Hand-over after my visit to a specialist maker of small drones who sells through hobby dealers. Their customers fly by camera and goggles in sports halls and gardens, and ask dealers for something lighter and livelier than a ducted trainer.

They want an open-propeller FPV quadcopter, 85 mm between diagonally opposite motors, about 200 a year.

What it has to do:
- Weigh no more than 45 g without its battery.
- Lift at least 3.5 times its flying weight at full throttle, and give three minutes of mixed flying.
- Take a landing on one arm at 30 g without bending the frame.
- Fly in dry weather up to 35 °C.

What it must work with:
- The two-cell 450 mAh pack that dealers already stock: 7.4 V nominal, 17.3 x 13.8 mm in section, about 30 g, XT30 connector. It must be swapped by hand and stay put in that 30 g landing.
- Pilots' existing 2.4 GHz radios and 5.8 GHz analogue goggles.
- Common spares: circuit boards with M2 holes on a 25.5 mm square, and motors with three M1.4 holes on a 6.6 mm circle and a 1.5 mm shaft.
- A USB-C cable for settings, without opening the craft.

Propellers break most often, so a pilot must be able to change one in the field without tools.

Dealers should be able to buy it for about €110, which leaves some €80 for parts and labour. At 200 a year there is little room for expensive tooling.

The maker has a general workshop with milling, turning, sheet cutting, several kinds of printing, small-batch plastic moulding and electronics assembly. Outside suppliers cover motors, cameras, castings, springs, cable, fasteners and surface finishing.

**Design reasoning**

**What 85 mm leaves for the propellers**

I budget 38 g for the craft and 30 g for the pack, so 68 g flying. A 30 g landing on one arm is then 0.068 x 9.81 x 30 = 20 N at a motor. Lifting 3.5 times the weight means 238 g, or 60 g from each rotor.

With 85 mm on the diagonal, neighbouring shafts stand 60.1 mm apart. A 2.5 inch propeller is 63.5 mm across, so its discs would overlap. A 40 mm propeller has only 62 % of the area of a 2 inch one and needs about 27 % more power for the same lift, which comes off the three minutes. I take 2 inches, 50.8 mm, with a pitch of about 38 mm. That leaves 9 mm between discs.

The tips then pass 42.5 - 25.4 = 17.1 mm from the middle of the craft, and this decides how the boards lie. Their screws stand 18.0 mm from the centre. With the board square to the craft, the screws would lie on the arms' diagonals, inside the sweep of the blades. Turned 45 degrees, they fall between the arms: front, rear, left and right. The board edges now face the motors, at 14.5 mm for the controller and 13.7 mm for the video board.

**Motor, current and a two-cell pack**

Direct drive is the obvious layout, as a gear stage adds weight and something else to break. I buy a balanced 1002 outrunner of 20,000 rpm per volt. It gives 0.48 mN m per ampere, so its 2 mN m rating takes 4.2 A and its 4 mN m peak takes 8.4 A. I estimate that the propeller needs just under 4 mN m at 50,000 rpm and lifts about 73 g. Hovering takes 0.9 mN m at 24,000 rpm, under half the rating. All four axes carry the same load. Diagonal pairs turn the same way, so the torques cancel.

Full speed needs 2.5 V of back EMF and 0.6 V for resistance: 3.1 V of the pack's 7.4 V. The controller scales full throttle to that. A winding with fewer rpm per volt would draw less motor current. This one keeps voltage in hand when the pack is down to 6 V, but it relies on the scaling being right. A separate circuit therefore cuts the bridges from 16.5 A, against about 15 A expected at full throttle on 7.4 V. At 6 V the same power could take 15 x 7.4 / 6 = 18.5 A and trip it. A trip stops all four rotors in the air, above people's heads in a hall, so the controller itself must hold the pack's current to 15.5 A, by easing all four throttles together. That limit isn't in the model yet and has to be added before release. At full throttle it will begin once the pack is down to 15 x 7.4 / 15.5 = 7.2 V. How much lift it leaves at 6 V has to be tested, and so has whether it acts fast enough to stay clear of the trip when the throttle is thrown open. The 20 AWG lead is good for 11 A steadily and 20 A in bursts, and the plug for bursts of 30 A.

Two 1.5 x 4 x 2 mm ball bearings carry each shaft. Lift pulls the rotor upward, and a brass washer and a clip under the lower bearing hold it.

**One plate for everything**

The frame is a single 2 mm plate with four arms, 4.2 mm wide at the narrowest. The 20 N at the motor's centre gives its peak just inside the start of the flare, 17 mm away: 20 x 17.1 / (4.4 x 2² / 6) = 117 MPa. An arm of this section in unfilled nylon would yield. Carbon sheet would carry it, save 3 to 4 g and spring back from a hard crash. But it costs more and holds a fine thread poorly, and I want the stack screws to stand in the plate by themselves. The mass limit can afford that, so the price decides for 7075-T6 aluminium, which has about four times the strength needed.

It is drilled, tapped and routed from sheet, then tumbled, because the motor wires wrap round its edges, and anodised. The thickness also suits the M1.4 x 4 motor screws: 2 mm in the plate and 2 mm in the motor's foot. In a 1.5 mm plate the screw tips would reach the windings.

Two windows lighten the middle. The rear one also passes the battery lead and an upright USB-C socket that points down, so a cable reaches it from below.

**The pack, held by stretch**

A strap is cheap, but it gets lost and its tension depends on the pilot. I use a TPU sleeve under the plate, held by the two side stack screws. Its opening is 17 mm wide and 12.9 mm deep over three rails, so the pack stretches it by 0.3 and 0.9 mm. I estimate 20 N to slide the pack, against 0.03 x 9.81 x 30 = 9 N in the landing. The rails keep the pack 0.6 mm off the screw heads and 0.7 mm off the USB socket. The sleeve is moulded, with one slide for its screw holes.

**Boards, camera and aerials**

The controller sits 1.6 mm above the plate and the video transmitter at 8 mm, both on silicone grommets that keep motor vibration from the gyro. With two boards, a dealer can replace the transmitter alone. Both are FR4, etched and reflowed. I leave the stack open at the sides for the propellers' wash.

The canopy carries a bought analogue camera, looking 10 degrees up. Its collar, roof, ribs and aerial clip would need a mould with several slides. For 200 a year I have it sintered in PA12, which needs no tool, and ream only the lens seat.

The receiver's dipole is 51 mm long and must lie straight, so it runs between the boards and out under the blades. A fork below the canopy snaps over it and holds it more than 2.5 mm below them. The video whip leaves through the roof. Four short wires join the boards, bent close round the edge, 2 mm from the blade tips.

**Propellers as a spare part**

They push onto the shaft with no screw. Three ribs in the bore crush against the shaft and take up the scatter of moulding. They are moulded in PA6, one mould for each hand, with no blade thinner than 0.65 mm at its thickest point, so that the mould fills.

**Putting it together**

The motor leads are soldered under the controller on the bench. The sleeve goes under the plate, and the four M2 screws are driven in from below. The controller is lowered onto them. Each motor is passed once round its arm, which takes up its leads, and screwed down. Then come the battery lead, dipole, video board, canopy and nylon nuts. The propellers go on last.

This makes a motor change slow: the nuts come off, the stack is lifted and all four motors are unscrewed. I accept that in exchange for short leads without plugs, so the controller's four motor sockets stay empty.

**Against the brief**

- 85 mm diagonal: met.
- 45 g without battery: to be tested on the scales. My budget of 38 g leaves 7 g in hand.
- 3.5 times its weight: to be tested. I estimate 4 x 73 = 292 g, or 4.3 times. Below 7.2 V the current limit, once added, will take some of that.
- Three minutes: to be tested. 0.45 Ah allows an average of 9 A, between 3 A in a hover and 15 A at full throttle. Leaving a fifth in, to spare the cells, makes it 7.2 A.
- 30 g on one arm: met, at 117 MPa against a yield of about 480 MPa. From about 80 N (480 / 117 x 20) the arm stays bent.
- 35 °C: to be tested, the motors' windings included, as full throttle takes almost twice their rating. The controller needs the propellers' wash, and must not be run under load on the bench without a fan.
- Pack fit and hand change: dimensions met; grip to be tested, above all with a pack 0.3 mm under size, which I expect to slide at 10 N against the landing's 9 N. Stretched TPU slackens with time and warmth, which can use up that 1 N, so the sleeve needs a tighter opening or a stop.
- Radio and goggles: bands and analogue video met; links to be tested, once the receiver's protocol is chosen to suit the pilots' radios.
- Board and motor patterns: met, with M2 on a 25.5 mm square, three M1.4 on a 6.6 mm circle and a 1.5 mm shaft.
- USB-C without opening: met, but the pack must come out first.
- Propeller change without tools: to be tested. The propellers push on by hand, but pulling them off and their grip at full speed both need checking.
- €80: not costed. Parts, labour and a share of the three moulds must be priced first. The aluminium plate, the canopy without a mould, the bought motors and the standard fasteners serve it.

Other weak spots: the plate narrows to 1.15 mm between each window's outer corners and the edge, the motor bells overhang their pads by 0.75 mm or more, and the lens stands 0.5 mm proud of its collar. Where crash tests do damage, the windows must shrink, the pads widen or the collar lengthen. There is no switch. The radio's disarm stops the motors, and only the plug isolates the pack.

design.py (build123d, millimetres) builds the pieces and their assembly, and ends with product, the parts list, where each made piece names the folder of its shop programs. Its other words: bodies: what moves as one, the first standing still; joins: how the copies of a body hold; joints: a tree, each at 0 in the pose drawn; flexible: thin and springy; cables: drawn only; order: each copy with the way it comes from, and how far; show: about six seconds of the product at work; in_place: wound, tied or threaded where it sits; yearly: how many are made in a year; spec: the ratings, loads, sizes and flows of such a product; drives: what moves each axis; tools: tool points with their payload; balances: it walks, flies, swims or balances. Part 1 of 2:

FILE: design.py
"""Pieces are drawn in the craft's frame: X right, Y forward, Z up, origin in the middle of the plate's top face."""
import math

from build123d import *


# Frame plate
WHEELBASE, PLATE_T = 85, 2
PAD_D, PAD_FLANK, PAD_CORNER_R, PAD_HOLE_D = 12, 77, 3, 3  # flank: degrees from the arm to the pad's corner
ARM_W, NECK_AT, NECK_R, FLARE_R = 4.2, 36.2, 2, 11
STACK_PITCH, STACK_THREAD, STACK_THREAD_PITCH, NOSE_R = 25.5, 2, 0.4, 3  # the 25.5 mm whoop pattern, turned 45 degrees; the plate is tapped
WINDOW_W, WINDOW_FROM, WINDOW_TO = 20.4, 6.6, 16.5  # the cross member between the windows is solid
WINDOW_INNER_R, WINDOW_OUTER_R, BOSS_R, BOSS_BLEND_R = 2, 4.5, 2.8, 1.5
MOTOR_PCD, MOTOR_HOLE_D = 6.6, 1.5  # the three-hole pattern of 08xx to 11xx motors
ARM_L, STACK_R = WHEELBASE / 2, STACK_PITCH / math.sqrt(2)

# Battery sleeve, of TPU 95A. It is stretched 0.3 across and 0.9 down by a 2S pack of 450 mAh, 17.3 x 13.8, which then slides at about 20 N;
# a pack 0.3 smaller at 10 N, one 0.5 larger at 36 N
SLEEVE_W, SLEEVE_L, SLEEVE_H, SLEEVE_WALL, SLEEVE_EDGE_R, SLEEVE_ROOT_R, PACK_H = 19, 10, 17.5, 1, 0.5, 1.5, 13.8
SLEEVE_INNER_R, MOUTH_FLARE, MOUTH_ANGLE, SCREW_HOLE_D = 0.8, 0.3, 15, 2.2
RAILS, RAIL_PITCH, RAIL_W, RAIL_L, RAIL_H, RAIL_RAMP = 3, 5.5, 2.4, 7, 2.6, (2, 1.1)  # the pack's bed: 0.6 off the screw heads, 0.7 off the USB socket

# Motor, a bought 1002 outrunner with nine teeth and twelve magnets
MOTOR_THREAD, MOTOR_THREAD_PITCH, MOTOR_SCREW_L, MOTOR_HEAD_D, MOTOR_HEAD_H = 1.4, 0.3, 4, 2.5, 0.6
FOOT_H, LUG_R, FOOT_HUB_D, LUG_BLEND_R = 2, 1.4, 6.2, 1.5
SEAT_D, SEAT_T, STATOR_Z, TUBE_D, TUBE_TOP, TUBE_BORE = 6, 0.5, 3.1, 5, 5.6, 3.5
BEARING_D, BEARING_W, BEARING_FIT, INNER_RING_D, LOWER_BEARING_Z = 4, 2, 0.01, 2.2, 0.1  # 681X ZZ
BALLS, BALL_D, BALL_PCD, OUTER_RING_BORE, SHIELD_DEPTH = 7, 0.6, 2.7, 3.05, 0.1
STATOR_D, STATOR_BORE, YOKE_D, TEETH, TOOTH_W, SHOE_AT, SHOE_W = 10, 5.03, 6.4, 9, 0.9, 4.5, 2.5
STACK_H, COIL_FROM, COIL_T = 2, 3.5, 0.6  # a bonded pack of ten sheets; the coils run 0.4 under the cap
MAGNETS, MAGNET_ARC, MAGNET_H, AIR_GAP, COMB_H = 12, 26, 2.5, 0.2, 1  # the cap's comb spaces the magnets
BELL_D, BELL_Z, BELL_TOP, BELL_EDGE = 13.5, 3, 6.7, 0.2
RING_BORE = 12.1  # the ring's wall carries the magnets' flux
WEB_T, SPIGOT_H, RECESS_D, PRESS = 0.6, 0.5, 11.2, 0.02
SPOKES, SPOKE_W, VENT_R, CAP_BOSS_D, PROP_Z = 9, 0.7, 0.8, 4.6, 7.6
SHAFT_D, SHAFT_FROM, SHAFT_TO, SHAFT_PLAY = 1.5, -1.2, 12.4, 0.01
GROOVE_D, GROOVE_W, CLIP_D, CLIP_T, SHIM_D, SHIM_T, LEAD_IN = 1.1, 0.5, 2.6, 0.4, 2.2, 0.2, 0.1
RING_TOP, GROOVE_TOP = BELL_TOP - WEB_T, LOWER_BEARING_Z - SHIM_T

# Propeller, 2 x 1.5 inch
HUB_D, HUB_H, HUB_BORE, HUB_DRAFT, HUB_EDGE_R = 7, 5.2, 1.6, 1, 0.4
GRIP_RIBS, GRIP_CREST, GRIP_D = 3, 0.15, 1.4  # crush ribs in the bore, whose crests yield to the shaft and take up the mould's scatter
CORES, CORE_D, CORE_PCD, CORE_DEPTH = 4, 1.2, 4.2, 3
BLADE_LAND, BLADE_CAMBER, BLADE_ROOT_R = 0.3, 0.035, 0.5
AEROFOIL = {0: 0, 0.03: 0.55, 0.1: 0.9, 0.3: 1, 0.5: 0.97, 0.7: 0.8, 0.87: 0.45, 1: 0}  # share of the chord: share of the thickness over the land
BLADE = [  # radius; leading edge ahead and high; trailing edge ahead and high; thickness, kept over 0.6 so that the mould fills
    (1.6, 2.7, 3.2, -2.7, 1.6, 1.5),
    (5, 3.7, 3.8, -3.7, 1.0, 1.25),
    (8, 4.2, 4.2, -4.7, 0.6, 1.05),
    (11, 4.4, 4.4, -5.1, 0.5, 0.9),
    (14, 4.3, 4.3, -4.8, 0.8, 0.8),
    (17, 4.0, 4.1, -3.9, 1.3, 0.75),
    (20, 3.4, 3.8, -3.0, 1.8, 0.7),
    (23, 2.4, 3.3, -2.7, 2.1, 0.65),
    (24.5, 1.3, 3.0, -2.6, 2.2, 0.65),
    (25.3, 0.0, 2.7, -2.5, 2.2, 0.65),
]
ROTORS = {  # arm's bearing from X; 1 anticlockwise seen from above; blades' angle from X
    "front right": (45, -1, -3), "front left": (135, 1, 27), "rear left": (225, -1, 8), "rear right": (315, 1, -3)}

# Board stack; places on a board are (u, v), along its edges
BOARD_T, EAR_R, EAR_BLEND_R, GROMMET_NECK_D, EAR_SLOT_W, GROMMET_D = 1, 3, 1, 3, 1.6, 4.5
FC_W, FC_Z, VTX_W, VTX_Z, GROMMET_JOINT_Z, CANOPY_Z = 29, 1.6, 27.4, 8, 5.8, 11.3
STACK_SCREW_L, FRONT_SCREW_L, SPACER_D, SPACER_T, BORE_LEAD_IN = 20, 18, 4.4, 1, 0.3
USB_Y, USB_H, USB_MOUTH, USB_SHELL = -12.7, 6.5, (8.34, 2.56), 0.3  # USB Type-C receptacle
MOTOR_SOCKET, MOTOR_SOCKET_OUT, MOTOR_SOCKET_ALONG = (4.2, 5.6, 3.6), 17, 7.6  # PicoBlade 1.25, three pins
LATCH_WINDOW, LATCH_WINDOW_AT = (0.7, 2.6), 1.4
VIDEO_SOCKET, VIDEO_SOCKET_OUT, VIDEO_SOCKET_ALONG = (3, 7, 1.8), 13.3, 5.8  # 0.8 pitch, six pins
RX_COAX_AT, VTX_COAX_AT, COAX_H = (11.6, 7.4), (-2.2, 11.2), 2  # U.FL
BATTERY_PADS = {"minus": (-6.3, -11.1), "plus": (-8.6, -8.8)}  # X, Y on the controller's underside
PHASE_PAD_OUT, PHASE_PAD_ALONG, PHASE_PAD_PITCH = 13.4, 5.6, 2.7
WIRE_PAD_PITCH, FC_HARNESS_AT, VTX_HARNESS_AT, VTX_CAMERA_AT = 1.4, (-4.6, -13.1), (-0.4, -12.4), (-0.4, -10.2)
HARNESS_BEND = [(14.5, 3.7), (15.2, 6.2), (14.7, 8.6), (13.3, 9.6)]  # out, high: 2 from the blades' tips, and too short to be pulled into them
DIPOLE_AT, DIPOLE_TURN, DIPOLE_L, DIPOLE_D = (-1.9, -12.2), -28, 51, 1.8
DIPOLE_TILT, DIPOLE_PINCH_AT = 4, 13  # its left arm lies between a motor socket and the video board; its right arm dips 3 under the blades

# Canopy and camera
CANOPY_T, FOOT_R, STAR_WAIST, STAR_HOLE_D, STAR_HOLE_AT = 0.9, 2.3, 9.2, 3, (3.2, 7.4)
FOOT_HOLE_D = 2.4  # ISO 273 medium for M2, under the nuts
LENS_Y, LENS_Z, CAMERA_TILT = 2.3, 20.8, 10
CAGE_W, CAGE_T, CAGE_TOP, CAGE_DEPTH, CAGE_WALL, CAGE_RIM, CAGE_BLEND_R = 14.6, 1.2, 8, 6.8, 0.9, 2.2, 2
ROOF_HOLE_D, ROOF_HOLE_PITCH, ROOF_HOLE_AT = 3.3, 4.3, 3.7
FACE_HOLES = [(4.9, 5.6, 1.9), (4.7, -6, 2.8)]  # across, up, diameter
COLLAR_D, COLLAR_L, COLLAR_BLEND_R, COLLAR_WINDOWS, COLLAR_WINDOW, COLLAR_WINDOW_AT = 11.8, 5.5, 0.7, 8, (3.4, 3.2), 2.4
SIDE_RIB = [(6.4, 0.8, 4.4, 1.6, 4.9), (7.4, 0.7, 4.4, 1.6, 4.7), (15.2, 0, 2.6, 1, 0.5)]  # out; off centre; root and crest width; height
FRONT_RIB = [(3, 0, 3.2, 1.4, 2.2), (8.2, 0, 3.2, 1.4, 3.4), (15.2, 0, 2.2, 0.9, 0.5)]
POST_W, POST_AT, POST_H, POST_HOLE_D = 2.4, (4.2, -15.6), 5, 0.8  # the left post mirrors the right one
FORK_AT, FORK_T, FORK_WALL, FORK_GRIP, FORK_THROAT, FORK_LIP = 8.4, 1.2, 0.8, 0.1, 1.2, 1.6  # under the right post, it snaps over the dipole
FORK_SLIT_W, FORK_SLIT_L = 1, 4.5  # from the eye upward, so that the prongs spring
LENS_D, LENS_L, LENS_HEAD_L, LENS_NECK_D, GLASS_D, BEZEL_D, BEZEL_STEP = 10.1, 6, 3.4, 8, 8, 9, 0.25
LENS_GRIP, LENS_SEAT_AT, LENS_WAY = 0.07, 2.8, [(10.5, -1.2), (10.2, 2.2)]  # only the collar's front grips, so a thumb seats the camera with 30 N; bore, along
HOLDER_W, HOLDER_T, SENSOR_BOARD_W = 12, 2, 12.6
WHIP_TOP, COAX_TURN, CRIMP_AT, CRIMP_L = 31.4, 240, 2.5, 1
WHIP = [(-8.3, 0.5, 10.5), (-8.5, -3.6, 10.6), (-8.6, -7, 13.5), (-7.6, -7.4, 19), (-5.2, -5, 24), (-4.2, -3.6, 28)]  # behind the camera

# Battery lead; along the plug from its mouth
XT30_W, XT30_T, XT30_L, XT30_R, XT30_WALL, XT30_DEEP, XT30_PITCH, XT30_PIN_D = 10.2, 5.2, 11.5, (0.6, 2), 0.6, 6.5, 5, 2
XT30_CUP_L, PLUG_AT, PLUG_WAY, PLUG_ACROSS = 2.5, (-49.2, -8.4, -7.3), (8.2, -16.3, -14.6), (-0.8, -0.55, 0.2)
CAN_D, CAN_L, CAN_AT, CAN_LEAD_D, CAN_PITCH = 6.3, 9, (18.5, 1.4, 1.5), 0.6, 2.5
SHRINK_T, SHRINK_FROM, MARKER_SPAN = 0.3, 2.6, (0.03, 0.2)  # the marker's ends, as shares of the black wire
SHRINK = [(13.6, 9.6, 5.5, 2, 0.1), (16, 8.8, 6.2, 2.7, 0.1), (18.5, 9.9, 8.9, 3.8, 0.5), (20.5, 10.1, 9.1, 3.9, 0.5), (23.3, 9.9, 9, 3.9, 0.5)]  # along; inside width, height, corner; lift
LEAD = {  # through the rear window and over the rear left arm, then inside the plug's sleeve
    "plus": ([(-8.8, -10.2, -1.6), (-9.9, -12.8, -4.4), (-12.2, -15.9, -6.6), (-16, -19.2, -9.2), (-21.4, -22.1, -13), (-28, -23.6, -17.5), (-33.5, -23.9, -20)],
             [(23.4, -3.3, -0.1), (21, -3, 0.7), (18, -2.9, 0.4)]),
    "minus": ([(-6.6, -12.2, -1), (-7.8, -14.5, -3.3), (-10.6, -17.3, -4.5), (-14.6, -19.8, -6.1), (-20.2, -22.7, -10), (-26.6, -25, -13.6), (-31.6, -25.6, -15.8)],
              [(23.6, -1.9, -2.6), (21.2, -0.5, -2.5), (18.6, 0.7, -2.65), (16.2, 1.9, -1.2)])}
WRAPS = {  # the middle wire of each motor: along its arm, once round under the root, and up to the board; as in the front right quarter
    "front right": [(24.6, 24.9, 1.4), (18.1, 22.6, 1.8), (14.8, 21.2, -0.8), (14.7, 18.5, -3.2), (15.5, 15.5, -3.5), (18.2, 12.8, -2.9), (19.1, 10.4, -0.8), (17.8, 7.3, 1)],
    "front left": [(24.6, 25, 1.8), (18.9, 23.8, 1.8), (15.5, 22.4, -0.8), (15.6, 19.7, -3.1), (18.1, 15.3, -3.5), (20.1, 11.3, -3.2), (20.1, 8.8, -1.1), (17.7, 6.6, 1)],
    "rear left": [(24.6, 24.8, 1.4), (17.8, 22.1, 1.7), (14.2, 20.5, -0.8), (14.4, 18, -3.2), (16.1, 15.3, -3.7), (18.5, 13.3, -2.8), (19.3, 11.1, -1), (17.8, 7.3, 1)],
    "rear right": [(24.4, 24.9, 1.4), (17.7, 24, 1.8), (14.2, 22.6, -0.6), (14.6, 20.1, -3), (17.9, 16.8, -3.9), (19.2, 13.2, -2.8), (19.5, 10.5, -0.8), (17.4, 7.1, 1)]}
WRAP_SPREAD = [(-0.5, 0.8, 0), (0, 0.9, 0), (0.3, 0.9, -0.2), (0.8, 0.4, -0.2), (1, 0.2, 0), (0.9, 0.2, -0.1), (1, -0.1, 0), (1.3, -1.2, 0)]  # to the next wire
LEAD_D, MOTOR_WIRE_D, SIGNAL_WIRE_D, COAX_D = 2.1, 0.75, 0.8, 1
CUP, COAX_Z = XT30_L + XT30_CUP_L, COAX_H - COAX_D / 2 - 0.15

ON_BACK = Pos(0, 0, WHIP_TOP) * Rot(0, 180, 0)
DIAMOND = Rot(0, 0, 45)
CAMERA = Plane((0, LENS_Y, LENS_Z), x_dir=(-1, 0, 0), z_dir=(0, math.cos(math.radians(CAMERA_TILT)), math.sin(math.radians(CAMERA_TILT))))
DIPOLE = Pos(*DIPOLE_AT, VTX_Z - DIPOLE_D / 2 - DIPOLE_PINCH_AT * math.tan(math.radians(DIPOLE_TILT))) * Rot(0, 0, DIPOLE_TURN) * Rot(0, DIPOLE_TILT, 0)
ABOVE = (Align.CENTER, Align.CENTER, Align.MIN)
BELOW = (Align.CENTER, Align.CENTER, Align.MAX)


def polar(radius, degrees):
    return Vector(radius, 0).rotate(Axis.Z, degrees)


def turned(points):
    """A closed (radius, z) outline, to be revolved about Z."""
    with BuildSketch(Plane.XZ) as section:
        Polygon(*points, align=None)
    return section.sketch


def centre_outline():
    """The plate without its pads: four arms that flare into the noses of the stack screws."""
    off, reach, half = ARM_W / 2 + FLARE_R, NOSE_R + FLARE_R, STACK_PITCH / 2
    flare = Vector(half + math.sqrt(reach**2 - (off - half) ** 2), off)
    nose = Vector(half, half)
    touch = nose + (flare - nose) * (NOSE_R / reach)
    with BuildSketch() as outline:
        with BuildSketch(mode=Mode.PRIVATE) as arm:
            with BuildLine():
                Polyline(touch, nose, (0, 0), (ARM_L, 0), (ARM_L, ARM_W / 2), (flare.X, ARM_W / 2))
                RadiusArc((flare.X, ARM_W / 2), touch, FLARE_R)
            make_face()
            mirror(about=Plane.XZ)
        with PolarLocations(0, 4, 45):
            add(arm.sketch)
        with PolarLocations(STACK_R, 4):
            Circle(NOSE_R)
    return outline.sketch


def make_frame_plate():
    corner = Vector(ARM_L, 0) + polar(PAD_D / 2, 180 - PAD_FLANK)
    with BuildSketch() as pad:
        with BuildLine():
            Polyline((corner.X, -corner.Y), (NECK_AT, -ARM_W / 2), (NECK_AT, ARM_W / 2), corner)
            ThreePointArc(corner, (ARM_L + PAD_D / 2, 0), (corner.X, -corner.Y))
        make_face()
        fillet(pad.vertices().group_by(Axis.X)[-1], PAD_CORNER_R)
    with BuildSketch() as window:
        with Locations((0, (WINDOW_FROM + WINDOW_TO) / 2)):
            Rectangle(WINDOW_W, WINDOW_TO - WINDOW_FROM)
        fillet(window.vertices().group_by(Axis.Y)[-1], WINDOW_OUTER_R)
        fillet(window.vertices().group_by(Axis.Y)[0], WINDOW_INNER_R)
        with Locations((0, STACK_R)):
            Circle(BOSS_R, mode=Mode.SUBTRACT)
        fillet([v for v in window.vertices() if abs(v.X) < BOSS_R and abs(v.Y - WINDOW_TO) < 0.01], BOSS_BLEND_R)
    with BuildPart() as plate:
        with BuildSketch() as plan:
            add(centre_outline())
            with PolarLocations(0, 4, 45):
                add(pad.sketch)
            fillet([v for v in plan.vertices() if abs(Vector(v).length - math.hypot(NECK_AT, ARM_W / 2)) < 0.01], NECK_R)
            with PolarLocations(0, 2):
                add(window.sketch, mode=Mode.SUBTRACT)
        extrude(amount=-PLATE_T)
        with PolarLocations(STACK_R, 4):
            Hole(STACK_THREAD / 2)
        with PolarLocations(ARM_L, 4, 45):
            Hole(PAD_HOLE_D / 2)
            with PolarLocations(MOTOR_PCD / 2, 3):
                Hole(MOTOR_HOLE_D / 2)
    return plate.part


def make_battery_sleeve():
    opening, crest = (SLEEVE_W - 2 * SLEEVE_WALL, SLEEVE_H - 2 * SLEEVE_WALL), -SLEEVE_WALL - RAIL_H
    with BuildPart() as sleeve:
        with BuildSketch():
            add(centre_outline())
            Rectangle(WHEELBASE, SLEEVE_L, mode=Mode.INTERSECT)
        extrude(amount=-SLEEVE_WALL)
        with BuildSketch(Plane.XZ) as tunnel:
            Rectangle(SLEEVE_W, SLEEVE_H, align=(Align.CENTER, Align.MAX))
            fillet(tunnel.vertices().group_by(Axis.Y)[0], SLEEVE_EDGE_R)
            with Locations((0, -SLEEVE_H / 2)):
                RectangleRounded(*opening, SLEEVE_INNER_R, mode=Mode.SUBTRACT)
        extrude(amount=SLEEVE_L / 2, both=True)
        fillet([e for e in sleeve.edges().filter_by(Axis.Y) if abs(abs(e.center().X) - SLEEVE_W / 2) + abs(e.center().Z + SLEEVE_WALL) < 0.01], SLEEVE_ROOT_R)
        for side in (1, -1):
            with BuildSketch(Plane((0, side * SLEEVE_L / 2, -SLEEVE_H / 2), x_dir=(1, 0, 0), z_dir=(0, -side, 0))):
                RectangleRounded(*(size + 2 * MOUTH_FLARE for size in opening), SLEEVE_INNER_R + MOUTH_FLARE)
            extrude(amount=MOUTH_FLARE / math.tan(math.radians(MOUTH_ANGLE)), taper=MOUTH_ANGLE, mode=Mode.SUBTRACT)
        with BuildSketch(*(Plane.YZ.offset((k - (RAILS - 1) / 2) * RAIL_PITCH) for k in range(RAILS))):
            half = [(RAIL_L / 2, -SLEEVE_WALL), (RAIL_L / 2, crest + RAIL_RAMP[1]), (RAIL_L / 2 - RAIL_RAMP[0], crest)]
            Polygon(*half[::-1], *((-y, z) for y, z in half), align=None)
        extrude(amount=RAIL_W / 2, both=True)
        with PolarLocations(STACK_R, 2):
            Hole(SCREW_HOLE_D / 2)
    return sleeve.part


def foot_outline():
    """Three lugs round the bearing tube; the leads leave between two of them."""
    with BuildSketch() as foot:
        Circle(FOOT_HUB_D / 2)
        with PolarLocations(MOTOR_PCD / 2, 3):
            Circle(LUG_R)
        fillet([v for v in foot.vertices() if abs(Vector(v).length - FOOT_HUB_D / 2) < 0.01], LUG_BLEND_R)
    return foot.sketch


def make_motor_base():
    seat, low, high = (BEARING_D - BEARING_FIT) / 2, LOWER_BEARING_Z + BEARING_W, TUBE_TOP - BEARING_W
    with BuildPart() as base:
        extrude(foot_outline(), FOOT_H)
        revolve(turned([(0, 0), (TUBE_D / 2, 0), (TUBE_D / 2, STATOR_Z - SEAT_T), (SEAT_D / 2, STATOR_Z - SEAT_T), (SEAT_D / 2, STATOR_Z),
                        (TUBE_D / 2, STATOR_Z), (TUBE_D / 2, TUBE_TOP - LEAD_IN), (TUBE_D / 2 - LEAD_IN, TUBE_TOP), (0, TUBE_TOP)]))
        revolve(turned([(0, 0), (seat + LEAD_IN, 0), (seat, LEAD_IN), (seat, low), (TUBE_BORE / 2, low), (TUBE_BORE / 2, high), (seat, high),
                        (seat, TUBE_TOP - LEAD_IN), (seat + LEAD_IN, TUBE_TOP), (0, TUBE_TOP)]), mode=Mode.SUBTRACT)
        with PolarLocations(MOTOR_PCD / 2, 3):
            Cylinder(MOTOR_THREAD / 2, FOOT_H, align=ABOVE, mode=Mode.SUBTRACT)
    return base.part


def make_lamination():
    """The stator's whole pack."""
    with BuildPart() as lamination:
        with BuildSketch():
            with PolarLocations(0, TEETH):
                Rectangle(SHOE_AT, TOOTH_W, align=(Align.MIN, Align.CENTER))
            with PolarLocations(SHOE_AT, TEETH):
                Rectangle(STATOR_D / 2, SHOE_W, align=(Align.MIN, Align.CENTER))
            Circle(YOKE_D / 2)
            Circle(STATOR_D / 2, mode=Mode.INTERSECT)
            Circle(STATOR_BORE / 2, mode=Mode.SUBTRACT)
        extrude(amount=STACK_H)
    return lamination.part


def make_coil():
    with BuildPart() as coil:
        with BuildSketch(Plane.YZ.offset(COIL_FROM)):
            RectangleRounded(TOOTH_W + 2 * COIL_T, STACK_H + 2 * COIL_T, COIL_T)
            Rectangle(TOOTH_W, STACK_H, mode=Mode.SUBTRACT)
        extrude(amount=SHOE_AT - COIL_FROM)
    return coil.part


def make_ring(bore, outside, height):
    with BuildPart() as ring:
        Cylinder(outside / 2, height, align=ABOVE)
        Hole(bore / 2)
    return ring.part


def make_bearing_outer_ring():
    with BuildPart() as ring:
        add(make_ring(INNER_RING_D + 0.1, BEARING_D, BEARING_W))
        with Locations((0, 0, 0), (0, 0, BEARING_W)):
            Cylinder(TUBE_BORE / 2, 2 * SHIELD_DEPTH, mode=Mode.SUBTRACT)
        with Locations((0, 0, BEARING_W / 2)):
            Cylinder(OUTER_RING_BORE / 2, BEARING_W - 6 * SHIELD_DEPTH, mode=Mode.SUBTRACT)
            Torus(BALL_PCD / 2, BALL_D / 2 + 0.01, mode=Mode.SUBTRACT)
    return ring.part


def make_bearing_inner_ring():
    with BuildPart() as ring:
        add(make_ring(SHAFT_D, INNER_RING_D, BEARING_W))
        with Locations((0, 0, BEARING_W / 2)):
            with PolarLocations(BALL_PCD / 2, BALLS, 10):
                Sphere(BALL_D / 2)
    return ring.part


def vent_outline():
    """One of the windows between the cap's spokes."""
    half = 180 / SPOKES
    apex = Vector(SPOKE_W / 2 / math.sin(math.radians(half)), 0)
    with BuildSketch() as vent:
        Polygon(apex, apex + polar(BELL_D, -half), apex + polar(BELL_D, half), align=None)
        Circle(RECESS_D / 2, mode=Mode.INTERSECT)
        fillet([v for v in vent.vertices() if v.X < RECESS_D / 2 - 0.01], VENT_R)
    return vent.sketch


def make_bell_cap():
    """Its collar bears on the upper bearing's inner ring."""
    bore, spigot, low = (SHAFT_D - SHAFT_PLAY - PRESS) / 2, (RING_BORE + PRESS) / 2, RING_TOP - SPIGOT_H
    with BuildPart() as cap:
        revolve(turned([(bore, TUBE_TOP), (INNER_RING_D / 2, TUBE_TOP), (INNER_RING_D / 2, RING_TOP), (RECESS_D / 2, RING_TOP), (RECESS_D / 2, low), (spigot, low),
                        (spigot, RING_TOP), (BELL_D / 2, RING_TOP), (BELL_D / 2, BELL_TOP - BELL_EDGE), (BELL_D / 2 - BELL_EDGE, BELL_TOP),
                        (CAP_BOSS_D / 2, BELL_TOP), (CAP_BOSS_D / 2, PROP_Z), (bore, PROP_Z)]))
        with BuildSketch(Plane.XY.offset(RING_TOP)):
            with PolarLocations(0, SPOKES):
                add(vent_outline())
        extrude(amount=WEB_T, mode=Mode.SUBTRACT)
        with BuildSketch(Plane.XY.offset(low)):
            with PolarLocations(0, MAGNETS):
                Polygon((0, 0), polar(BELL_D, MAGNET_ARC), polar(BELL_D, 360 / MAGNETS), align=None)
            Circle(spigot, mode=Mode.INTERSECT)
            Circle(RECESS_D / 2, mode=Mode.SUBTRACT)
        extrude(amount=-COMB_H)
    return cap.part


def make_flux_ring():
    with BuildPart() as ring:
        Cylinder(BELL_D / 2, RING_TOP - BELL_Z, align=ABOVE)
        Hole(RING_BORE / 2)
        chamfer(ring.edges().group_by(Axis.Z)[-1].sort_by(SortBy.RADIUS)[0], LEAD_IN)
    return ring.part


def make_magnet():
    inner, outer = STATOR_D / 2 + AIR_GAP, RING_BORE / 2 - PRESS
    with BuildPart() as magnet:
        revolve(turned([(inner, 0), (outer, 0), (outer, MAGNET_H), (inner, MAGNET_H)]), revolution_arc=MAGNET_ARC)
    return magnet.part


def make_motor_shaft():
    with BuildPart() as shaft:
        with Locations((0, 0, SHAFT_FROM)):
            Cylinder((SHAFT_D - SHAFT_PLAY) / 2, SHAFT_TO - SHAFT_FROM, align=ABOVE)
        chamfer(shaft.edges().filter_by(GeomType.CIRCLE), LEAD_IN)
        with Locations((0, 0, GROOVE_TOP - GROOVE_W)):
            add(make_ring(GROOVE_D, 2 * SHAFT_D, GROOVE_W), mode=Mode.SUBTRACT)
    return shaft.part


def make_clip():
    with BuildPart() as clip:
        add(make_ring(GROOVE_D, CLIP_D, CLIP_T))
        Box(CLIP_D, 0.9 * GROOVE_D, CLIP_T, align=(Align.MIN, Align.CENTER, Align.MIN), mode=Mode.SUBTRACT)
    return clip.part


def make_motor_screw():
    with BuildPart() as screw:
        Cylinder(MOTOR_HEAD_D / 2, MOTOR_HEAD_H, align=ABOVE)
        fillet(screw.edges().sort_by(Axis.Z)[-1], MOTOR_HEAD_H / 2)
        Cylinder(MOTOR_THREAD / 2, MOTOR_SCREW_L, align=BELOW)
        for plane in (Plane.XZ, Plane.YZ):  # cross recess, size 00
            with BuildSketch(plane):
                Polygon((-0.3, 0), (0.3, 0), (0.8, MOTOR_HEAD_H), (-0.8, MOTOR_HEAD_H), align=None)
            extrude(amount=0.2, both=True, mode=Mode.SUBTRACT)
    return screw.part


def camber_point(row, share, hand, lift=0.0):
    """The point of a blade's section at that share of the chord, lift above its mean line."""
    radius, lead, lead_z, trail, trail_z, _ = row
    arch = 4 * share * (1 - share) * BLADE_CAMBER * (lead - trail)
    return Vector(radius, hand * (lead + (trail - lead) * share), lead_z + (trail_z - lead_z) * share + arch + lift)


def blade_section(row, hand):
    sides = [[camber_point(row, s, hand, way * (BLADE_LAND + (row[5] - BLADE_LAND) * f) / 2) for s, f in AEROFOIL.items()] for way in (1, -1)]
    back, face = (Edge.make_spline(side, parameters=list(AEROFOIL)) for side in sides)
    return Face(Wire([back, Edge.make_line(back @ 1, face @ 1), face, Edge.make_line(face @ 0, back @ 0)]))


def make_propeller(hand):
    """hand: 1 turns anticlockwise seen from above, -1 clockwise."""
    lean = HUB_H / 2 * math.tan(math.radians(HUB_DRAFT))
    with BuildPart() as blade:
        loft([blade_section(row, hand) for row in BLADE])
    with BuildPart() as propeller:
        revolve(turned([(0, 0), (HUB_D / 2 - lean, 0), (HUB_D / 2, HUB_H / 2), (HUB_D / 2 - lean, HUB_H), (0, HUB_H)]))
        fillet(propeller.edges().sort_by(Axis.Z)[-1], HUB_EDGE_R)
        with PolarLocations(0, 2):
            add(blade.part)
        with Locations((0, 0, HUB_H)):
            Hole(HUB_BORE / 2)
            with PolarLocations(CORE_PCD / 2, CORES, 45):
                Hole(CORE_D / 2, CORE_DEPTH)
        with BuildSketch():
            with PolarLocations((GRIP_D - GRIP_CREST) / 2, GRIP_RIBS):
                Polygon((0, 0), (0.3, -0.3), (0.3, 0.3), align=None)
            Circle(GRIP_D / 2, mode=Mode.SUBTRACT)
        extrude(amount=HUB_H)
        roots = [e for e in propeller.edges().filter_by(GeomType.BSPLINE) if all(abs(math.hypot(p.X, p.Y) - HUB_D / 2) < 0.1 for p in (e @ 0, e @ 1))]
        fillet([e for e in roots if e.length > 2 * BLADE_LAND], BLADE_ROOT_R)
    return propeller.part


def make_board(width):
    """A square board whose slotted ears take the grommets."""
    with BuildPart() as board:
        with BuildSketch() as plan:
            Rectangle(width, width)
            with PolarLocations(STACK_R, 4, 45):
                Circle(EAR_R)
            fillet([v for v in plan.vertices() if abs(max(abs(v.X), abs(v.Y)) - width / 2) < 0.01], EAR_BLEND_R)
            with PolarLocations(STACK_R, 4, 45):
                Circle(GROMMET_NECK_D / 2, mode=Mode.SUBTRACT)
                Rectangle(2 * EAR_R, EAR_SLOT_W, align=(Align.MIN, Align.CENTER), mode=Mode.SUBTRACT)
        extrude(amount=BOARD_T)
    return board.part


def make_flight_controller():
    return make_board(FC_W)


def make_video_board():
    return make_board(VTX_W)


def make_grommet(below, above):
    with BuildPart() as grommet:
        Cylinder(GROMMET_D / 2, below + BOARD_T + above, align=ABOVE)
        fillet(grommet.edges().filter_by(GeomType.CIRCLE), 0.3)
        with Locations((0, 0, below)):
            add(make_ring(GROMMET_NECK_D, 2 * GROMMET_D, BOARD_T), mode=Mode.SUBTRACT)
        Hole(STACK_THREAD / 2)
        chamfer([e for e in grommet.edges().filter_by(GeomType.CIRCLE) if abs(2 * e.radius - STACK_THREAD) < 0.01], BORE_LEAD_IN)
    return grommet.part


def make_stack_screw(length):
    with BuildPart() as screw:  # the head of ISO 4762 M2
        Cylinder(1.9, 2, align=ABOVE)
        chamfer(screw.edges().sort_by(Axis.Z)[-1], 0.2)
        Cylinder(STACK_THREAD / 2, length, align=BELOW)
        chamfer(screw.edges().sort_by(Axis.Z)[0], 0.24)
        with BuildSketch(Plane.XY.offset(2)):
            RegularPolygon(0.75, 6, major_radius=False)
        extrude(amount=-1.1, mode=Mode.SUBTRACT)
    return screw.part


def make_nut():
    with BuildPart() as nut:  # ISO 4032 M2
        with BuildSketch():
            RegularPolygon(2, 6, major_radius=False)
        extrude(amount=1.6)
        revolve(turned([(1, 0), (2, 0), (2.4, 0.3), (2.4, 1.3), (2, 1.6), (1, 1.6)]), mode=Mode.INTERSECT)
    return nut.part


def make_usb_socket():
    w, t = USB_MOUTH
    with BuildPart() as shell:
        with BuildSketch():
            SlotOverall(w + 2 * USB_SHELL, t + 2 * USB_SHELL)
        extrude(amount=USB_H)
        with BuildSketch(Plane.XY.offset(USB_H)):
            SlotOverall(w, t)
        extrude(amount=USB_SHELL - USB_H, mode=Mode.SUBTRACT)
    return shell.part


def make_usb_tongue():
    with BuildPart() as tongue:
        with BuildSketch():
            SlotOverall(*USB_MOUTH)
        extrude(amount=1.5)
        Box(6.7, 0.7, USB_H - 1, align=ABOVE)
    return tongue.part


def make_socket(size, pins, pitch, latch=False):
    """A side-entry socket; its mouth is at x = 0 and looks along +X."""
    deep, wide, high = size
    with BuildPart() as socket:
        Box(deep, wide, high, align=(Align.MAX, Align.CENTER, Align.MIN))
        with Locations((0, 0, high / 2)):
            Box(deep - 1, wide - 1.2, high - 1, align=(Align.MAX, Align.CENTER, Align.CENTER), mode=Mode.SUBTRACT)
            with GridLocations(0, pitch, 1, pins):
                with Locations((-deep / 2, 0)):
                    Box(deep - 1, 0.3, 0.4)
        if latch:
            with Locations((-LATCH_WINDOW_AT, 0, high)):
                Box(*LATCH_WINDOW, 1, align=BELOW, mode=Mode.SUBTRACT)
    return socket.part


def make_coax_plug():
    """A U.FL plug on its socket; the crimp points along +X."""
    with BuildPart() as plug:
        Box(2.6, 2.6, 0.35, align=ABOVE)
        Cylinder(1.15, COAX_H - 0.3, align=ABOVE)
        with Locations((CRIMP_AT, 0, COAX_H)):
            Box(CRIMP_AT + 1.1, COAX_D + 0.6, COAX_D + 0.3, align=(Align.MAX, Align.CENTER, Align.MAX))
        with Locations(Plane.YZ.offset(CRIMP_AT) * Pos(0, COAX_Z)):
            Hole(COAX_D / 2, CRIMP_L)
    return plug.part


def make_dipole():
    with BuildPart() as dipole:
        Cylinder(DIPOLE_D / 2, DIPOLE_L, rotation=(0, 90, 0))
        fillet(dipole.edges().filter_by(GeomType.CIRCLE), 0.4)
        Box(4, 3, DIPOLE_D)  # feed point
    return dipole.part


def make_cage():
    """The camera's face plate, roof and collar, about the lens axis Z."""
    down = -(LENS_Z - CANOPY_Z)
    with BuildPart() as cage:
        with BuildSketch(Plane.YZ) as side:
            Polygon((down, 0), (down, -CAGE_RIM), (CAGE_TOP - CAGE_RIM, -CAGE_RIM), (CAGE_TOP - CAGE_RIM, -CAGE_DEPTH),
                    (CAGE_TOP, -CAGE_DEPTH), (CAGE_TOP, 0), align=None)
            fillet(side.vertices().sort_by_distance((CAGE_TOP - CAGE_RIM, -CAGE_RIM, 0))[0], CAGE_BLEND_R)
        extrude(amount=CAGE_W / 2, both=True)
        fillet([e for e in cage.edges() if e.center().Y > CAGE_TOP - 0.01 and e.center().Z > 0.01 - CAGE_DEPTH]
               + list(cage.edges().filter_by(Axis.Y).group_by(Axis.Z)[-1]), 0.6)
        with Locations((0, CAGE_TOP - CAGE_WALL, -CAGE_T)):
            Box(CAGE_W - 2 * CAGE_WALL, 2 * CAGE_W, CAGE_DEPTH, align=(Align.CENTER, Align.MAX, Align.MAX), mode=Mode.SUBTRACT)
        Cylinder(COLLAR_D / 2, COLLAR_L, align=ABOVE)
        fillet(cage.edges().sort_by(Axis.Z)[-1], 0.4)
        fillet([e for e in cage.edges().filter_by(GeomType.CIRCLE) if e.arc_center.length < 0.01], COLLAR_BLEND_R)
        for k in range(COLLAR_WINDOWS):
            if k != COLLAR_WINDOWS // 2:  # the front rib meets the collar there
                with BuildSketch(Plane((0, 0, COLLAR_WINDOW_AT), x_dir=polar(1, k * 360 / COLLAR_WINDOWS), z_dir=polar(1, 90 + k * 360 / COLLAR_WINDOWS))):
                    Ellipse(COLLAR_WINDOW[0] / 2, COLLAR_WINDOW[1] / 2)
                extrude(amount=COLLAR_D, mode=Mode.SUBTRACT)
        seat = (LENS_D - LENS_GRIP) / 2
        revolve(turned([(0, -CAGE_T), *((d / 2, along) for d, along in LENS_WAY), (seat, LENS_SEAT_AT), (seat, COLLAR_L), (0, COLLAR_L)]), mode=Mode.SUBTRACT)
        for across, up, d in FACE_HOLES:
            with Locations((across, up), (-across, up)):
                Cylinder(d / 2, 2 * CAGE_T, mode=Mode.SUBTRACT)
        with BuildSketch(Plane.XZ.offset(-CAGE_TOP)):
            with Locations((0, -ROOF_HOLE_AT)):
                with GridLocations(ROOF_HOLE_PITCH, 0, 3, 1):
                    Circle(ROOF_HOLE_D / 2)
        extrude(amount=CAGE_WALL, mode=Mode.SUBTRACT)
    return cage.part


def make_rib(rows):
    """A rib with sloping flanks that runs out along X, on the canopy's foot."""
    with BuildPart() as rib:
        for out, off, root, crest, high in rows:
            with BuildSketch(Plane.YZ.shift_origin((0, 0, CANOPY_Z + CANOPY_T)).offset(out)) as section:
                Polygon((off - root / 2, 0), (off + root / 2, 0), (off + crest / 2, high), (off - crest / 2, high), align=None)
                fillet(section.vertices().group_by(Axis.Y)[-1], 0.4)
        loft(ruled=True)
    return rib.part


def make_fork():
    """Hangs from the canopy's foot; its flared throat opens downward."""
    eye, at = DIPOLE_D - FORK_GRIP, (DIPOLE * Pos(FORK_AT, 0, 0)).position
    with BuildPart() as fork:
        with BuildSketch(Plane(at, x_dir=polar(1, DIPOLE_TURN + 90), z_dir=polar(1, DIPOLE_TURN))):
            with Locations((0, -FORK_LIP)):
                Rectangle(eye + 2 * FORK_WALL, CANOPY_Z + CANOPY_T - at.Z + FORK_LIP, align=(Align.CENTER, Align.MIN))
            Circle(eye / 2, mode=Mode.SUBTRACT)
            with Locations((0, FORK_SLIT_L / 2)):
                SlotOverall(FORK_SLIT_L, FORK_SLIT_W, rotation=90, mode=Mode.SUBTRACT)
            half = [(FORK_THROAT / 2, 0), (FORK_THROAT / 2, -eye / 2), (eye / 2, -FORK_LIP)]
            Polygon(*half[::-1], *((-x, y) for x, y in half), align=None, mode=Mode.SUBTRACT)
        extrude(amount=FORK_T / 2, both=True)
    return fork.part


def make_canopy():
    top, side_rib = CANOPY_Z + CANOPY_T, make_rib(SIDE_RIB)
    left_rib, front_rib = mirror(side_rib, Plane.YZ), Rot(0, 0, 90) * make_rib(FRONT_RIB)
    with BuildPart() as canopy:
        add(CAMERA * make_cage())
        split(bisect_by=Plane.XY.offset(top - CANOPY_T / 2))
        with BuildSketch(Plane.XY.offset(CANOPY_Z)):
            with BuildLine():
                for k in range(4):
                    a, b = (Vector(STACK_R, FOOT_R).rotate(Axis.Z, 90 * k), Vector(FOOT_R, STACK_R).rotate(Axis.Z, 90 * k))
                    ThreePointArc(a, polar(STAR_WAIST, 45 + 90 * k), b)
                    ThreePointArc(b, polar(STACK_R + FOOT_R, 90 + 90 * k), a.rotate(Axis.Z, 90))
            make_face()
            with Locations((0, POST_AT[1])):
                RectangleRounded(2 * POST_AT[0] + POST_W, POST_W, 0.4)
            with PolarLocations(STACK_R, 4):
                Circle(FOOT_HOLE_D / 2, mode=Mode.SUBTRACT)
            with Locations(STAR_HOLE_AT, (-STAR_HOLE_AT[0], STAR_HOLE_AT[1])):
                Circle(STAR_HOLE_D / 2, mode=Mode.SUBTRACT)
        extrude(amount=CANOPY_T)
        chamfer([e for e in canopy.edges().filter_by(GeomType.CIRCLE) if abs(2 * e.radius - FOOT_HOLE_D) + abs(e.arc_center.Z - CANOPY_Z) < 0.01], BORE_LEAD_IN)
        add([side_rib, left_rib, front_rib, make_fork()])
        with BuildSketch(Plane.XY.offset(top)):
            with Locations(POST_AT, (-POST_AT[0], POST_AT[1])):
                RectangleRounded(POST_W, POST_W, 0.4)
        extrude(amount=POST_H - CANOPY_T)
        with Locations(*[(side * POST_AT[0], POST_AT[1], CANOPY_Z + POST_H) for side in (1, -1)]):
            Hole(POST_HOLE_D / 2, 0.4)
    return canopy.part


def make_camera_lens():
    with BuildPart() as lens:
        revolve(turned([(0, -CAGE_T), (LENS_NECK_D / 2, -CAGE_T), (LENS_NECK_D / 2, LENS_L - LENS_HEAD_L), (LENS_D / 2, LENS_L - LENS_HEAD_L),
                        (LENS_D / 2, LENS_L - 0.3), (LENS_D / 2 - 0.3, LENS_L), (BEZEL_D / 2, LENS_L), (BEZEL_D / 2, LENS_L - BEZEL_STEP),
                        (GLASS_D / 2, LENS_L - BEZEL_STEP), (GLASS_D / 2, LENS_L - 1), (0, LENS_L - 1)]))
        with Locations((0, 0, -CAGE_T)):
            Box(HOLDER_W, HOLDER_W, HOLDER_T, align=BELOW)
    return lens.part


def make_camera_glass():
    with BuildPart() as glass:
        with BuildSketch(Plane.XZ):
            with BuildLine():
                Polyline((0, 1), (0, 0), (GLASS_D / 2, 0), (GLASS_D / 2, 0.4))
                TangentArc((0, 1), (GLASS_D / 2, 0.4), tangent=(1, 0))
            make_face()
        revolve()
    return glass.part


def make_camera_board():
    with BuildPart() as board:
        Box(SENSOR_BOARD_W, SENSOR_BOARD_W, BOARD_T, align=BELOW)
        with Locations((0, -2, -BOARD_T)):
            Box(6, 6, 0.8, align=BELOW)  # image processor
    return board.part


def keyed_section(along, width, height, radii, lift=0.0):
    """The XT30's section across X: square on the plus side, round on the minus side."""
    with BuildSketch(Plane.YZ.offset(along)) as section:
        with Locations((0, lift)):
            Rectangle(width, height)
        sides = section.vertices().group_by(Axis.X)
        fillet(sides[0], radii[0])
        fillet(section.vertices().group_by(Axis.X)[-1], radii[1])
    return section.sketch


def make_xt30_body():
    with BuildPart() as body:
        extrude(keyed_section(0, XT30_W, XT30_T, XT30_R), XT30_L)
        extrude(keyed_section(0, XT30_W - 2 * XT30_WALL, XT30_T - 2 * XT30_WALL, (0.2, XT30_R[1] - XT30_WALL)), XT30_DEEP, mode=Mode.SUBTRACT)
        with BuildSketch(Plane.YZ):
            with GridLocations(XT30_PITCH, 0, 2, 1):
                Circle(XT30_PIN_D / 2)
        extrude(amount=XT30_L, mode=Mode.SUBTRACT)
    return body.part


def make_xt30_pin():
    with BuildPart() as pin:
        with BuildSketch(Plane.YZ.offset(1.5)):
            Circle(XT30_PIN_D / 2)
        extrude(amount=XT30_L + XT30_CUP_L - 1.5)
        fillet(pin.edges().sort_by(Axis.X)[0], 0.6)
    return pin.part


def make_capacitor():
    """A radial can whose leads reach the plug's solder cups, in the plug's frame."""
    x, y, z = CAN_AT
    with BuildPart() as can:
        with BuildSketch(Plane.YZ.offset(x)):
            with Locations((y, z)):
                Circle(CAN_D / 2)
        extrude(amount=CAN_L)
        fillet(can.edges().filter_by(GeomType.CIRCLE), 0.5)
        for side in (-1, 1):
            on_cup = (side * XT30_PITCH / 2, (XT30_PIN_D + CAN_LEAD_D) / 2 - 0.03)
            for along, at in ((XT30_L + 0.2, on_cup), (CUP - 0.3, on_cup), (CUP + 0.3, (on_cup[0], on_cup[1] + 0.3)), (x + 0.2, (y + side * CAN_PITCH / 2, z + 0.6))):
                with BuildSketch(Plane.YZ.offset(along)):
                    with Locations(at):
                        Circle(CAN_LEAD_D / 2)
            loft(ruled=True)
        with Locations(Plane.YZ.offset(x + CAN_L) * Pos(y, z)):
            Hole(CAN_D / 2 - 1.2, 0.2)
    return can.part


def make_capacitor_top():
    return make_disc(CAN_D - 2.4, 0.1)


def make_disc(d, height):
    with BuildPart() as disc:
        Cylinder(d / 2, height, align=ABOVE)
    return disc.part


def make_plug_sleeve():
    with BuildPart() as sleeve:
        for t, mode in ((SHRINK_T, Mode.ADD), (0, Mode.SUBTRACT)):
            grip = [keyed_section(x, XT30_W + 2 * t, XT30_T + 2 * t, [r + t for r in XT30_R]) for x in (SHRINK_FROM, XT30_L)]
            extrude(grip[0], XT30_L - SHRINK_FROM, mode=mode)
            loft([grip[1], *(keyed_section(x, w + 2 * t, h + 2 * t, (r + t, r + t), lift) for x, w, h, r, lift in SHRINK)], mode=mode)
    return sleeve.part


def make_wire(path, d, bore=0.0):
    with BuildPart() as wire:
        with BuildSketch(Plane(path @ 0, z_dir=path % 0)):
            Circle(d / 2)
            if bore:
                Circle(bore / 2, mode=Mode.SUBTRACT)
        sweep(path=path)
    return wire.part


def lead_path(pole):
    """From the pad under the controller to the plug's solder cup."""
    free, sleeved = LEAD[pole]
    cup = (CUP, XT30_PITCH / 2 * (1 if pole == "minus" else -1), 0)
    points = [Vector(*BATTERY_PADS[pole], FC_Z), *map(Vector, free), *((PLUG * Pos(p)).position for p in (*sleeved, cup))]
    return Edge.make_spline(points, [Vector(0, 0, -1), -Vector(PLUG_WAY).normalized()], scale=False)


def make_video_antenna():
    crimp = DIAMOND * Pos(*VTX_COAX_AT, VTX_Z + BOARD_T + COAX_Z) * Rot(0, 0, COAX_TURN)
    inside, mouth, free = ((crimp * Pos(x, 0, 0)).position for x in (CRIMP_AT - CRIMP_L, CRIMP_AT, CRIMP_AT + 0.2))
    tip = Vector(WHIP[-1][0] + 0.3, WHIP[-1][1], WHIP_TOP)
    bends = Edge.make_spline([free, *map(Vector, WHIP), tip], [(mouth - inside).normalized(), Vector(0, 0, 1)], scale=False)
    return make_wire(Wire([Edge.make_line(inside, free), bends]), COAX_D)


def world(point):
    return [round(v, 3) for v in (ON_BACK * Pos(point)).position]


def way(direction):
    return [round(a - b, 3) for a, b in zip(world(direction), world((0, 0, 0)))]


def on_board(u, v, z):
    return (DIAMOND * Pos(u, v, z)).position


def cable(d, finish, points, ends=None):
    points = [Vector(p) for p in points]
    ahead = [(b - a).normalized() for a, b in zip(points, points[1:])]
    first, last = ends or (ahead[0], ahead[-1])
    ways = [first, *((a + b).normalized() for a, b in zip(ahead, ahead[1:])), last]
    return {"d": d, "finish": finish, "through": [["frame", world(p), way(w)] for p, w in zip(points, ways)]}

MOTORS = [ON_BACK * Rot(0, 0, bearing) * Pos(ARM_L, 0, 0) for bearing, _, _ in ROTORS.values()]
SPUN = [place * Rot(0, 0, blades - bearing) for place, (bearing, _, blades) in zip(MOTORS, ROTORS.values())]
POSTS = [ON_BACK * Pos(polar(STACK_R, a)) for a in (0, 180, 270, 90)]  # right, left, rear, front
FC, VTX = (ON_BACK * DIAMOND * Pos(0, 0, z) for z in (FC_Z, VTX_Z))
EDGES = [(0, -1), (90, 1), (180, -1), (270, 1)]  # each motor's edge of the controller, and the side on which its socket lies
PLUG = Plane(PLUG_AT, x_dir=PLUG_WAY, z_dir=Vector(PLUG_WAY).cross(Vector(PLUG_ACROSS))).location
LENS = ON_BACK * CAMERA.location
UNDER = Rot(180, 0, 0)

if __name__ == "__main__":
    base, lamination, coil, cap, flux_ring = make_motor_base(), make_lamination(), make_coil(), make_bell_cap(), make_flux_ring()
    magnet, shaft, clip, motor_screw = make_magnet(), make_motor_shaft(), make_clip(), make_motor_screw()
    outer_ring, inner_ring = make_bearing_outer_ring(), make_bearing_inner_ring()
    shim, spacer = make_ring(SHAFT_D + 0.05, SHIM_D, SHIM_T), make_ring(SCREW_HOLE_D, SPACER_D, SPACER_T)
    clockwise, anticlockwise = make_propeller(-1), make_propeller(1)
    fc_grommet = make_grommet(FC_Z, GROMMET_JOINT_Z - FC_Z - BOARD_T)
    vtx_grommet = make_grommet(VTX_Z - GROMMET_JOINT_Z, CANOPY_Z - VTX_Z - BOARD_T)
    stack_screw, nut, coax_plug, xt30_pin = make_stack_screw(STACK_SCREW_L), make_nut(), make_coax_plug(), make_xt30_pin()
    motor_socket, video_socket = make_socket(MOTOR_SOCKET, 3, 1.25, latch=True), make_socket(VIDEO_SOCKET, 6, 0.8)
    bearings = [m * Pos(0, 0, z) for m in MOTORS for z in (LOWER_BEARING_Z, TUBE_TOP - BEARING_W)]
    usb = ON_BACK * Pos(0, USB_Y, FC_Z) * UNDER
    assembly = Compound(children=[
        ON_BACK * make_frame_plate(),  # Frame plate-1
        ON_BACK * Pos(0, 0, -PLATE_T) * make_battery_sleeve(),  # Battery sleeve-1
        *[m * base for m in MOTORS],  # Motor base
        *[m * Pos(0, 0, STATOR_Z) * lamination for m in MOTORS],  # Stator lamination
        *[m * Pos(0, 0, STATOR_Z + STACK_H / 2) * Rot(0, 0, k * 360 / TEETH) * coil for m in MOTORS for k in range(TEETH)],  # Stator coil
        *[place * outer_ring for place in bearings],  # Bearing outer ring
        *[place * inner_ring for place in bearings],  # Bearing inner ring
        *[m * shaft for m in SPUN],  # Motor shaft
        *[m * cap for m in SPUN],  # Bell cap
        *[m * Pos(0, 0, BELL_Z) * flux_ring for m in SPUN],  # Flux ring
        *[m * Pos(0, 0, RING_TOP - SPIGOT_H - MAGNET_H) * Rot(0, 0, k * 360 / MAGNETS) * magnet for m in SPUN for k in range(MAGNETS)],  # Rotor magnet
        *[m * Pos(0, 0, GROOVE_TOP) * shim for m in SPUN],  # Thrust washer
        *[m * Pos(0, 0, GROOVE_TOP - GROOVE_W) * clip for m in SPUN],  # Shaft clip
        *[m * Pos(0, 0, PROP_Z) * clockwise for m in SPUN[0::2]],  # Propeller CW
        *[m * Pos(0, 0, PROP_Z) * anticlockwise for m in SPUN[1::2]],  # Propeller CCW
        *[m * Pos(polar(MOTOR_PCD / 2, a)) * Pos(0, 0, -PLATE_T) * UNDER * motor_screw for m in MOTORS for a in (0, 120, 240)],  # Motor screw
        *[p * Pos(0, 0, -PLATE_T - SPACER_T) * spacer for p in POSTS[2:]],  # Spacer washer
        *[p * Pos(0, 0, -PLATE_T - SPACER_T) * UNDER * stack_screw for p in POSTS[:3]],  # Stack screw
        POSTS[3] * Pos(0, 0, -PLATE_T - SPACER_T) * UNDER * make_stack_screw(FRONT_SCREW_L),  # Front screw-1
        FC * make_flight_controller(),  # Flight controller-1
        *[p * fc_grommet for p in POSTS],  # Controller grommet
        usb * make_usb_socket(),  # USB socket-1
        usb * Pos(0, 0, USB_SHELL) * make_usb_tongue(),  # USB tongue-1
        *[FC * Rot(0, 0, a) * Pos(MOTOR_SOCKET_OUT, side * MOTOR_SOCKET_ALONG, BOARD_T) * motor_socket for a, side in EDGES],  # Motor socket
        FC * Pos(*RX_COAX_AT, BOARD_T) * Rot(0, 0, 180) * coax_plug,  # Coax plug-1
        ON_BACK * DIPOLE * make_dipole(),  # Receiver antenna-1
        VTX * make_video_board(),  # Video board-1
        *[p * Pos(0, 0, GROMMET_JOINT_Z) * vtx_grommet for p in POSTS],  # Video grommet
        *[VTX * Rot(0, 0, a) * Pos(VIDEO_SOCKET_OUT, -VIDEO_SOCKET_ALONG, BOARD_T) * video_socket for a in (0, 270)],  # Video socket
        VTX * Pos(*VTX_COAX_AT, BOARD_T) * Rot(0, 0, COAX_TURN) * coax_plug,  # Coax plug-2
        ON_BACK * make_video_antenna(),  # Video antenna-1
        ON_BACK * make_canopy(),  # Canopy-1
        LENS * make_camera_lens(),  # Camera lens-1
        LENS * Pos(0, 0, LENS_L - 1) * make_camera_glass(),  # Camera glass-1
        LENS * Pos(0, 0, -CAGE_T - HOLDER_T) * make_camera_board(),  # Camera board-1
        *[p * Pos(0, 0, CANOPY_Z + CANOPY_T) * nut for p in POSTS],  # Stack nut
        ON_BACK * PLUG * make_xt30_body(),  # Battery plug-1
        *[ON_BACK * PLUG * Pos(0, side * XT30_PITCH / 2, 0) * xt30_pin for side in (-1, 1)],  # Plug pin
        ON_BACK * PLUG * make_capacitor(),  # Capacitor-1
        ON_BACK * PLUG * Pos(CAN_AT) * Pos(CAN_L - 0.2, 0, 0) * Rot(0, 90, 0) * make_capacitor_top(),  # Capacitor top-1
        ON_BACK * PLUG * make_plug_sleeve(),  # Plug sleeve-1
        ON_BACK * make_wire(lead_path("plus"), LEAD_D),  # Red battery wire-1
        ON_BACK * make_wire(lead_path("minus"), LEAD_D),  # Black battery wire-1
        ON_BACK * make_wire(lead_path("minus").trim(*MARKER_SPAN), LEAD_D + 2 * SHRINK_T, LEAD_D),  # Wire sleeve-1
    ])


def motor_wires():
    """Three wires a motor: along the top of the arm, once round under its root, and up to the controller's underside."""
    wires = []
    for name, (bearing, _, _) in ROTORS.items():
        sx, sy = (math.copysign(1, v) for v in tuple(polar(1, bearing))[:2])
        for k in (-1, 0, 1):
            coil = polar(ARM_L, 45) + polar((COIL_FROM + SHOE_AT) / 2, 225 - k * 360 / TEETH) + Vector(0, 0, STATOR_Z - COIL_T - 0.2)
            pad = on_board(PHASE_PAD_OUT, -PHASE_PAD_ALONG - k * PHASE_PAD_PITCH, FC_Z - MOTOR_WIRE_D / 2)
            route = [coil, *(Vector(p) + Vector(spread) * k for p, spread in zip(WRAPS[name], WRAP_SPREAD)), pad]
            wires.append(cable(MOTOR_WIRE_D, "black rubber", [(sx * x, sy * y, z) for x, y, z in route]))
    return wires


def pad_row(first, k, z):
    return on_board(first[0] + k * WIRE_PAD_PITCH, first[1], z + BOARD_T + SIGNAL_WIRE_D / 2)


def harness_loop(k):
    """From the controller's pad, close round the video board's edge, to that board's pad."""
    first, last = (at[0] + k * WIRE_PAD_PITCH for at in (FC_HARNESS_AT, VTX_HARNESS_AT))
    turn = [on_board(first + (last - first) * n / (len(HARNESS_BEND) + 1), -out, z) for n, (out, z) in enumerate(HARNESS_BEND, 1)]
    return [pad_row(FC_HARNESS_AT, k, FC_Z), *turn, pad_row(VTX_HARNESS_AT, k, VTX_Z)]


COLOURS = ["black rubber", "#d03a34 plastic", "#e8c838 plastic", "white plastic"]
harness = [cable(SIGNAL_WIRE_D, colour, harness_loop(k), (on_board(0, -1, 0), on_board(0, 1, 0))) for k, colour in enumerate(COLOURS)]
camera_wires = [cable(SIGNAL_WIRE_D, colour, [pad_row(VTX_CAMERA_AT, k, VTX_Z), pad_row(VTX_CAMERA_AT, k, VTX_Z) + Vector(0.2, -0.3, 4),
                                              (7.6 + 0.4 * k, -8 + 0.9 * k, 19.5 - 0.4 * k), (5.6 + 0.5 * k, -7 + 0.7 * k, 23.4 - 0.4 * k),
                                              CAMERA.from_local_coords((-1.6 - 1.1 * k, 4.4, -CAGE_T - HOLDER_T - BOARD_T - 0.3))])
                for k, colour in enumerate(COLOURS)]
antenna_feed = cable(COAX_D, "black rubber", [on_board(RX_COAX_AT[0] - CRIMP_AT, RX_COAX_AT[1], FC_Z + BOARD_T + COAX_Z), on_board(5, 7, 4.8),
                                              on_board(-3, -1, 5.8), (DIPOLE * Pos(0, 1.5, 0)).position])


def nth(piece, motor, each=1):
    """The copies of a piece in one motor, counted from 0."""
    return [f"{piece}-{motor * each + k + 1}" for k in range(each)]


def propeller_of(motor):
    return f"Propeller {'CCW' if motor % 2 else 'CW'}-{motor // 2 + 1}"


def put(copies, direction=None, travel=20):
    copies = [copies] if isinstance(copies, str) else copies
    return {"put": copies, "from": way(direction), "travel": travel} if direction else {"put": copies}


UP, DOWN = (0, 0, 1), (0, 0, -1)
STATOR_PARTS = {"Motor base": 1, "Stator lamination": 1, "Stator coil": TEETH, "Bearing outer ring": 2}
ROTOR_PARTS = {"Motor shaft": 1, "Bell cap": 1, "Flux ring": 1, "Rotor magnet": MAGNETS, "Bearing inner ring": 2, "Thrust washer": 1, "Shaft clip": 1}


def of_motor(m, parts):
    return [copy for piece, each in parts.items() for copy in nth(piece, m, each)]


def grommet_steps(piece):
    return [put(f"{piece}-{k + 1}", tuple(polar(1, a)), 10) for k, a in enumerate((0, 180, 270, 90))]


def all_of(piece, count):
    return nth(piece, 0, count)


def throttle(*turns):
    return {name: 360 * n for name, n in zip(ROTORS, turns)}


BACK = tuple(-CAMERA.z_dir)
ALONG_PLUG = tuple(Vector(PLUG_WAY).normalized())
CAMERA_UNIT = "analogue FPV nano camera 12.6 mm, 5 V 0.5 W"
MOTOR_UNIT = "brushless outrunner motor 1002, 20000 KV, 1.5 shaft, balanced, with leads"
BLUE, TEAL, BEIGE = "#1a9fdc plastic", "clear #10aab4", "#d8c8a8 plastic"

product = {
    "name": "85 mm FPV quadcopter",
    "yearly": 200,
    "pieces": {
        "Frame plate": {"folder": "frame_plate", "material": "aluminium 7075-T6", "finish": "#232326 anodised aluminium"},
        "Battery sleeve": {"folder": "battery_sleeve", "material": "TPU", "finish": BLUE},
        "Canopy": {"folder": "canopy", "material": "PA12", "finish": BLUE},
        "Propeller CW": {"folder": "propeller_cw", "material": "PA6", "finish": TEAL},
        "Propeller CCW": {"folder": "propeller_ccw", "material": "PA6", "finish": TEAL},
        "Flight controller": {"folder": "flight_controller", "material": "FR4", "finish": "white plastic"},
        "Video board": {"folder": "video_board", "material": "FR4", "finish": "black plastic"},
        "Motor base": {"bought": MOTOR_UNIT, "material": "aluminium 6061-T6", "finish": "black anodised aluminium", "grams": 0.25,
                       "threads": [{"male": False, "d": MOTOR_THREAD, "pitch": MOTOR_THREAD_PITCH, "from": [*xy, 0], "to": [*xy, FOOT_H]}
                                   for xy in (tuple(polar(MOTOR_PCD / 2, a))[:2] for a in (0, 120, 240))]},
        "Stator lamination": {"bought": MOTOR_UNIT, "finish": "steel", "grams": 0.5},
        "Stator coil": {"bought": MOTOR_UNIT, "material": "copper", "finish": "copper", "grams": 0.028},
        "Bearing outer ring": {"bought": MOTOR_UNIT, "material": "bearing steel 100Cr6", "finish": "steel", "grams": 0.1},
        "Bearing inner ring": {"bought": MOTOR_UNIT, "material": "bearing steel 100Cr6", "finish": "steel", "grams": 0.03},
        "Motor shaft": {"bought": MOTOR_UNIT, "material": "stainless steel 420", "finish": "stainless steel", "grams": 0.18},
        "Bell cap": {"bought": MOTOR_UNIT, "material": "aluminium 6061-T6", "finish": "#45464a anodised aluminium", "grams": 0.2},
        "Flux ring": {"bought": MOTOR_UNIT, "material": "free-cutting steel 11SMnPb30", "finish": "#66666a steel", "grams": 0.54},
        "Rotor magnet": {"bought": MOTOR_UNIT, "finish": "#34363a steel", "grams": 0.047},
        "Thrust washer": {"bought": MOTOR_UNIT, "material": "brass C260", "finish": "brass", "grams": 0.003},
        "Shaft clip": {"bought": MOTOR_UNIT, "material": "spring steel", "finish": "blackened steel", "grams": 0.011},
        "Motor screw": {"bought": "cross-recess pan head screw M1.4x4 with thread-locking patch", "material": "bolt steel 23MnB4", "finish": "nickel",
                        "threads": [{"male": True, "d": MOTOR_THREAD, "pitch": MOTOR_THREAD_PITCH, "from": [0, 0, 0], "to": [0, 0, -MOTOR_SCREW_L]}]},
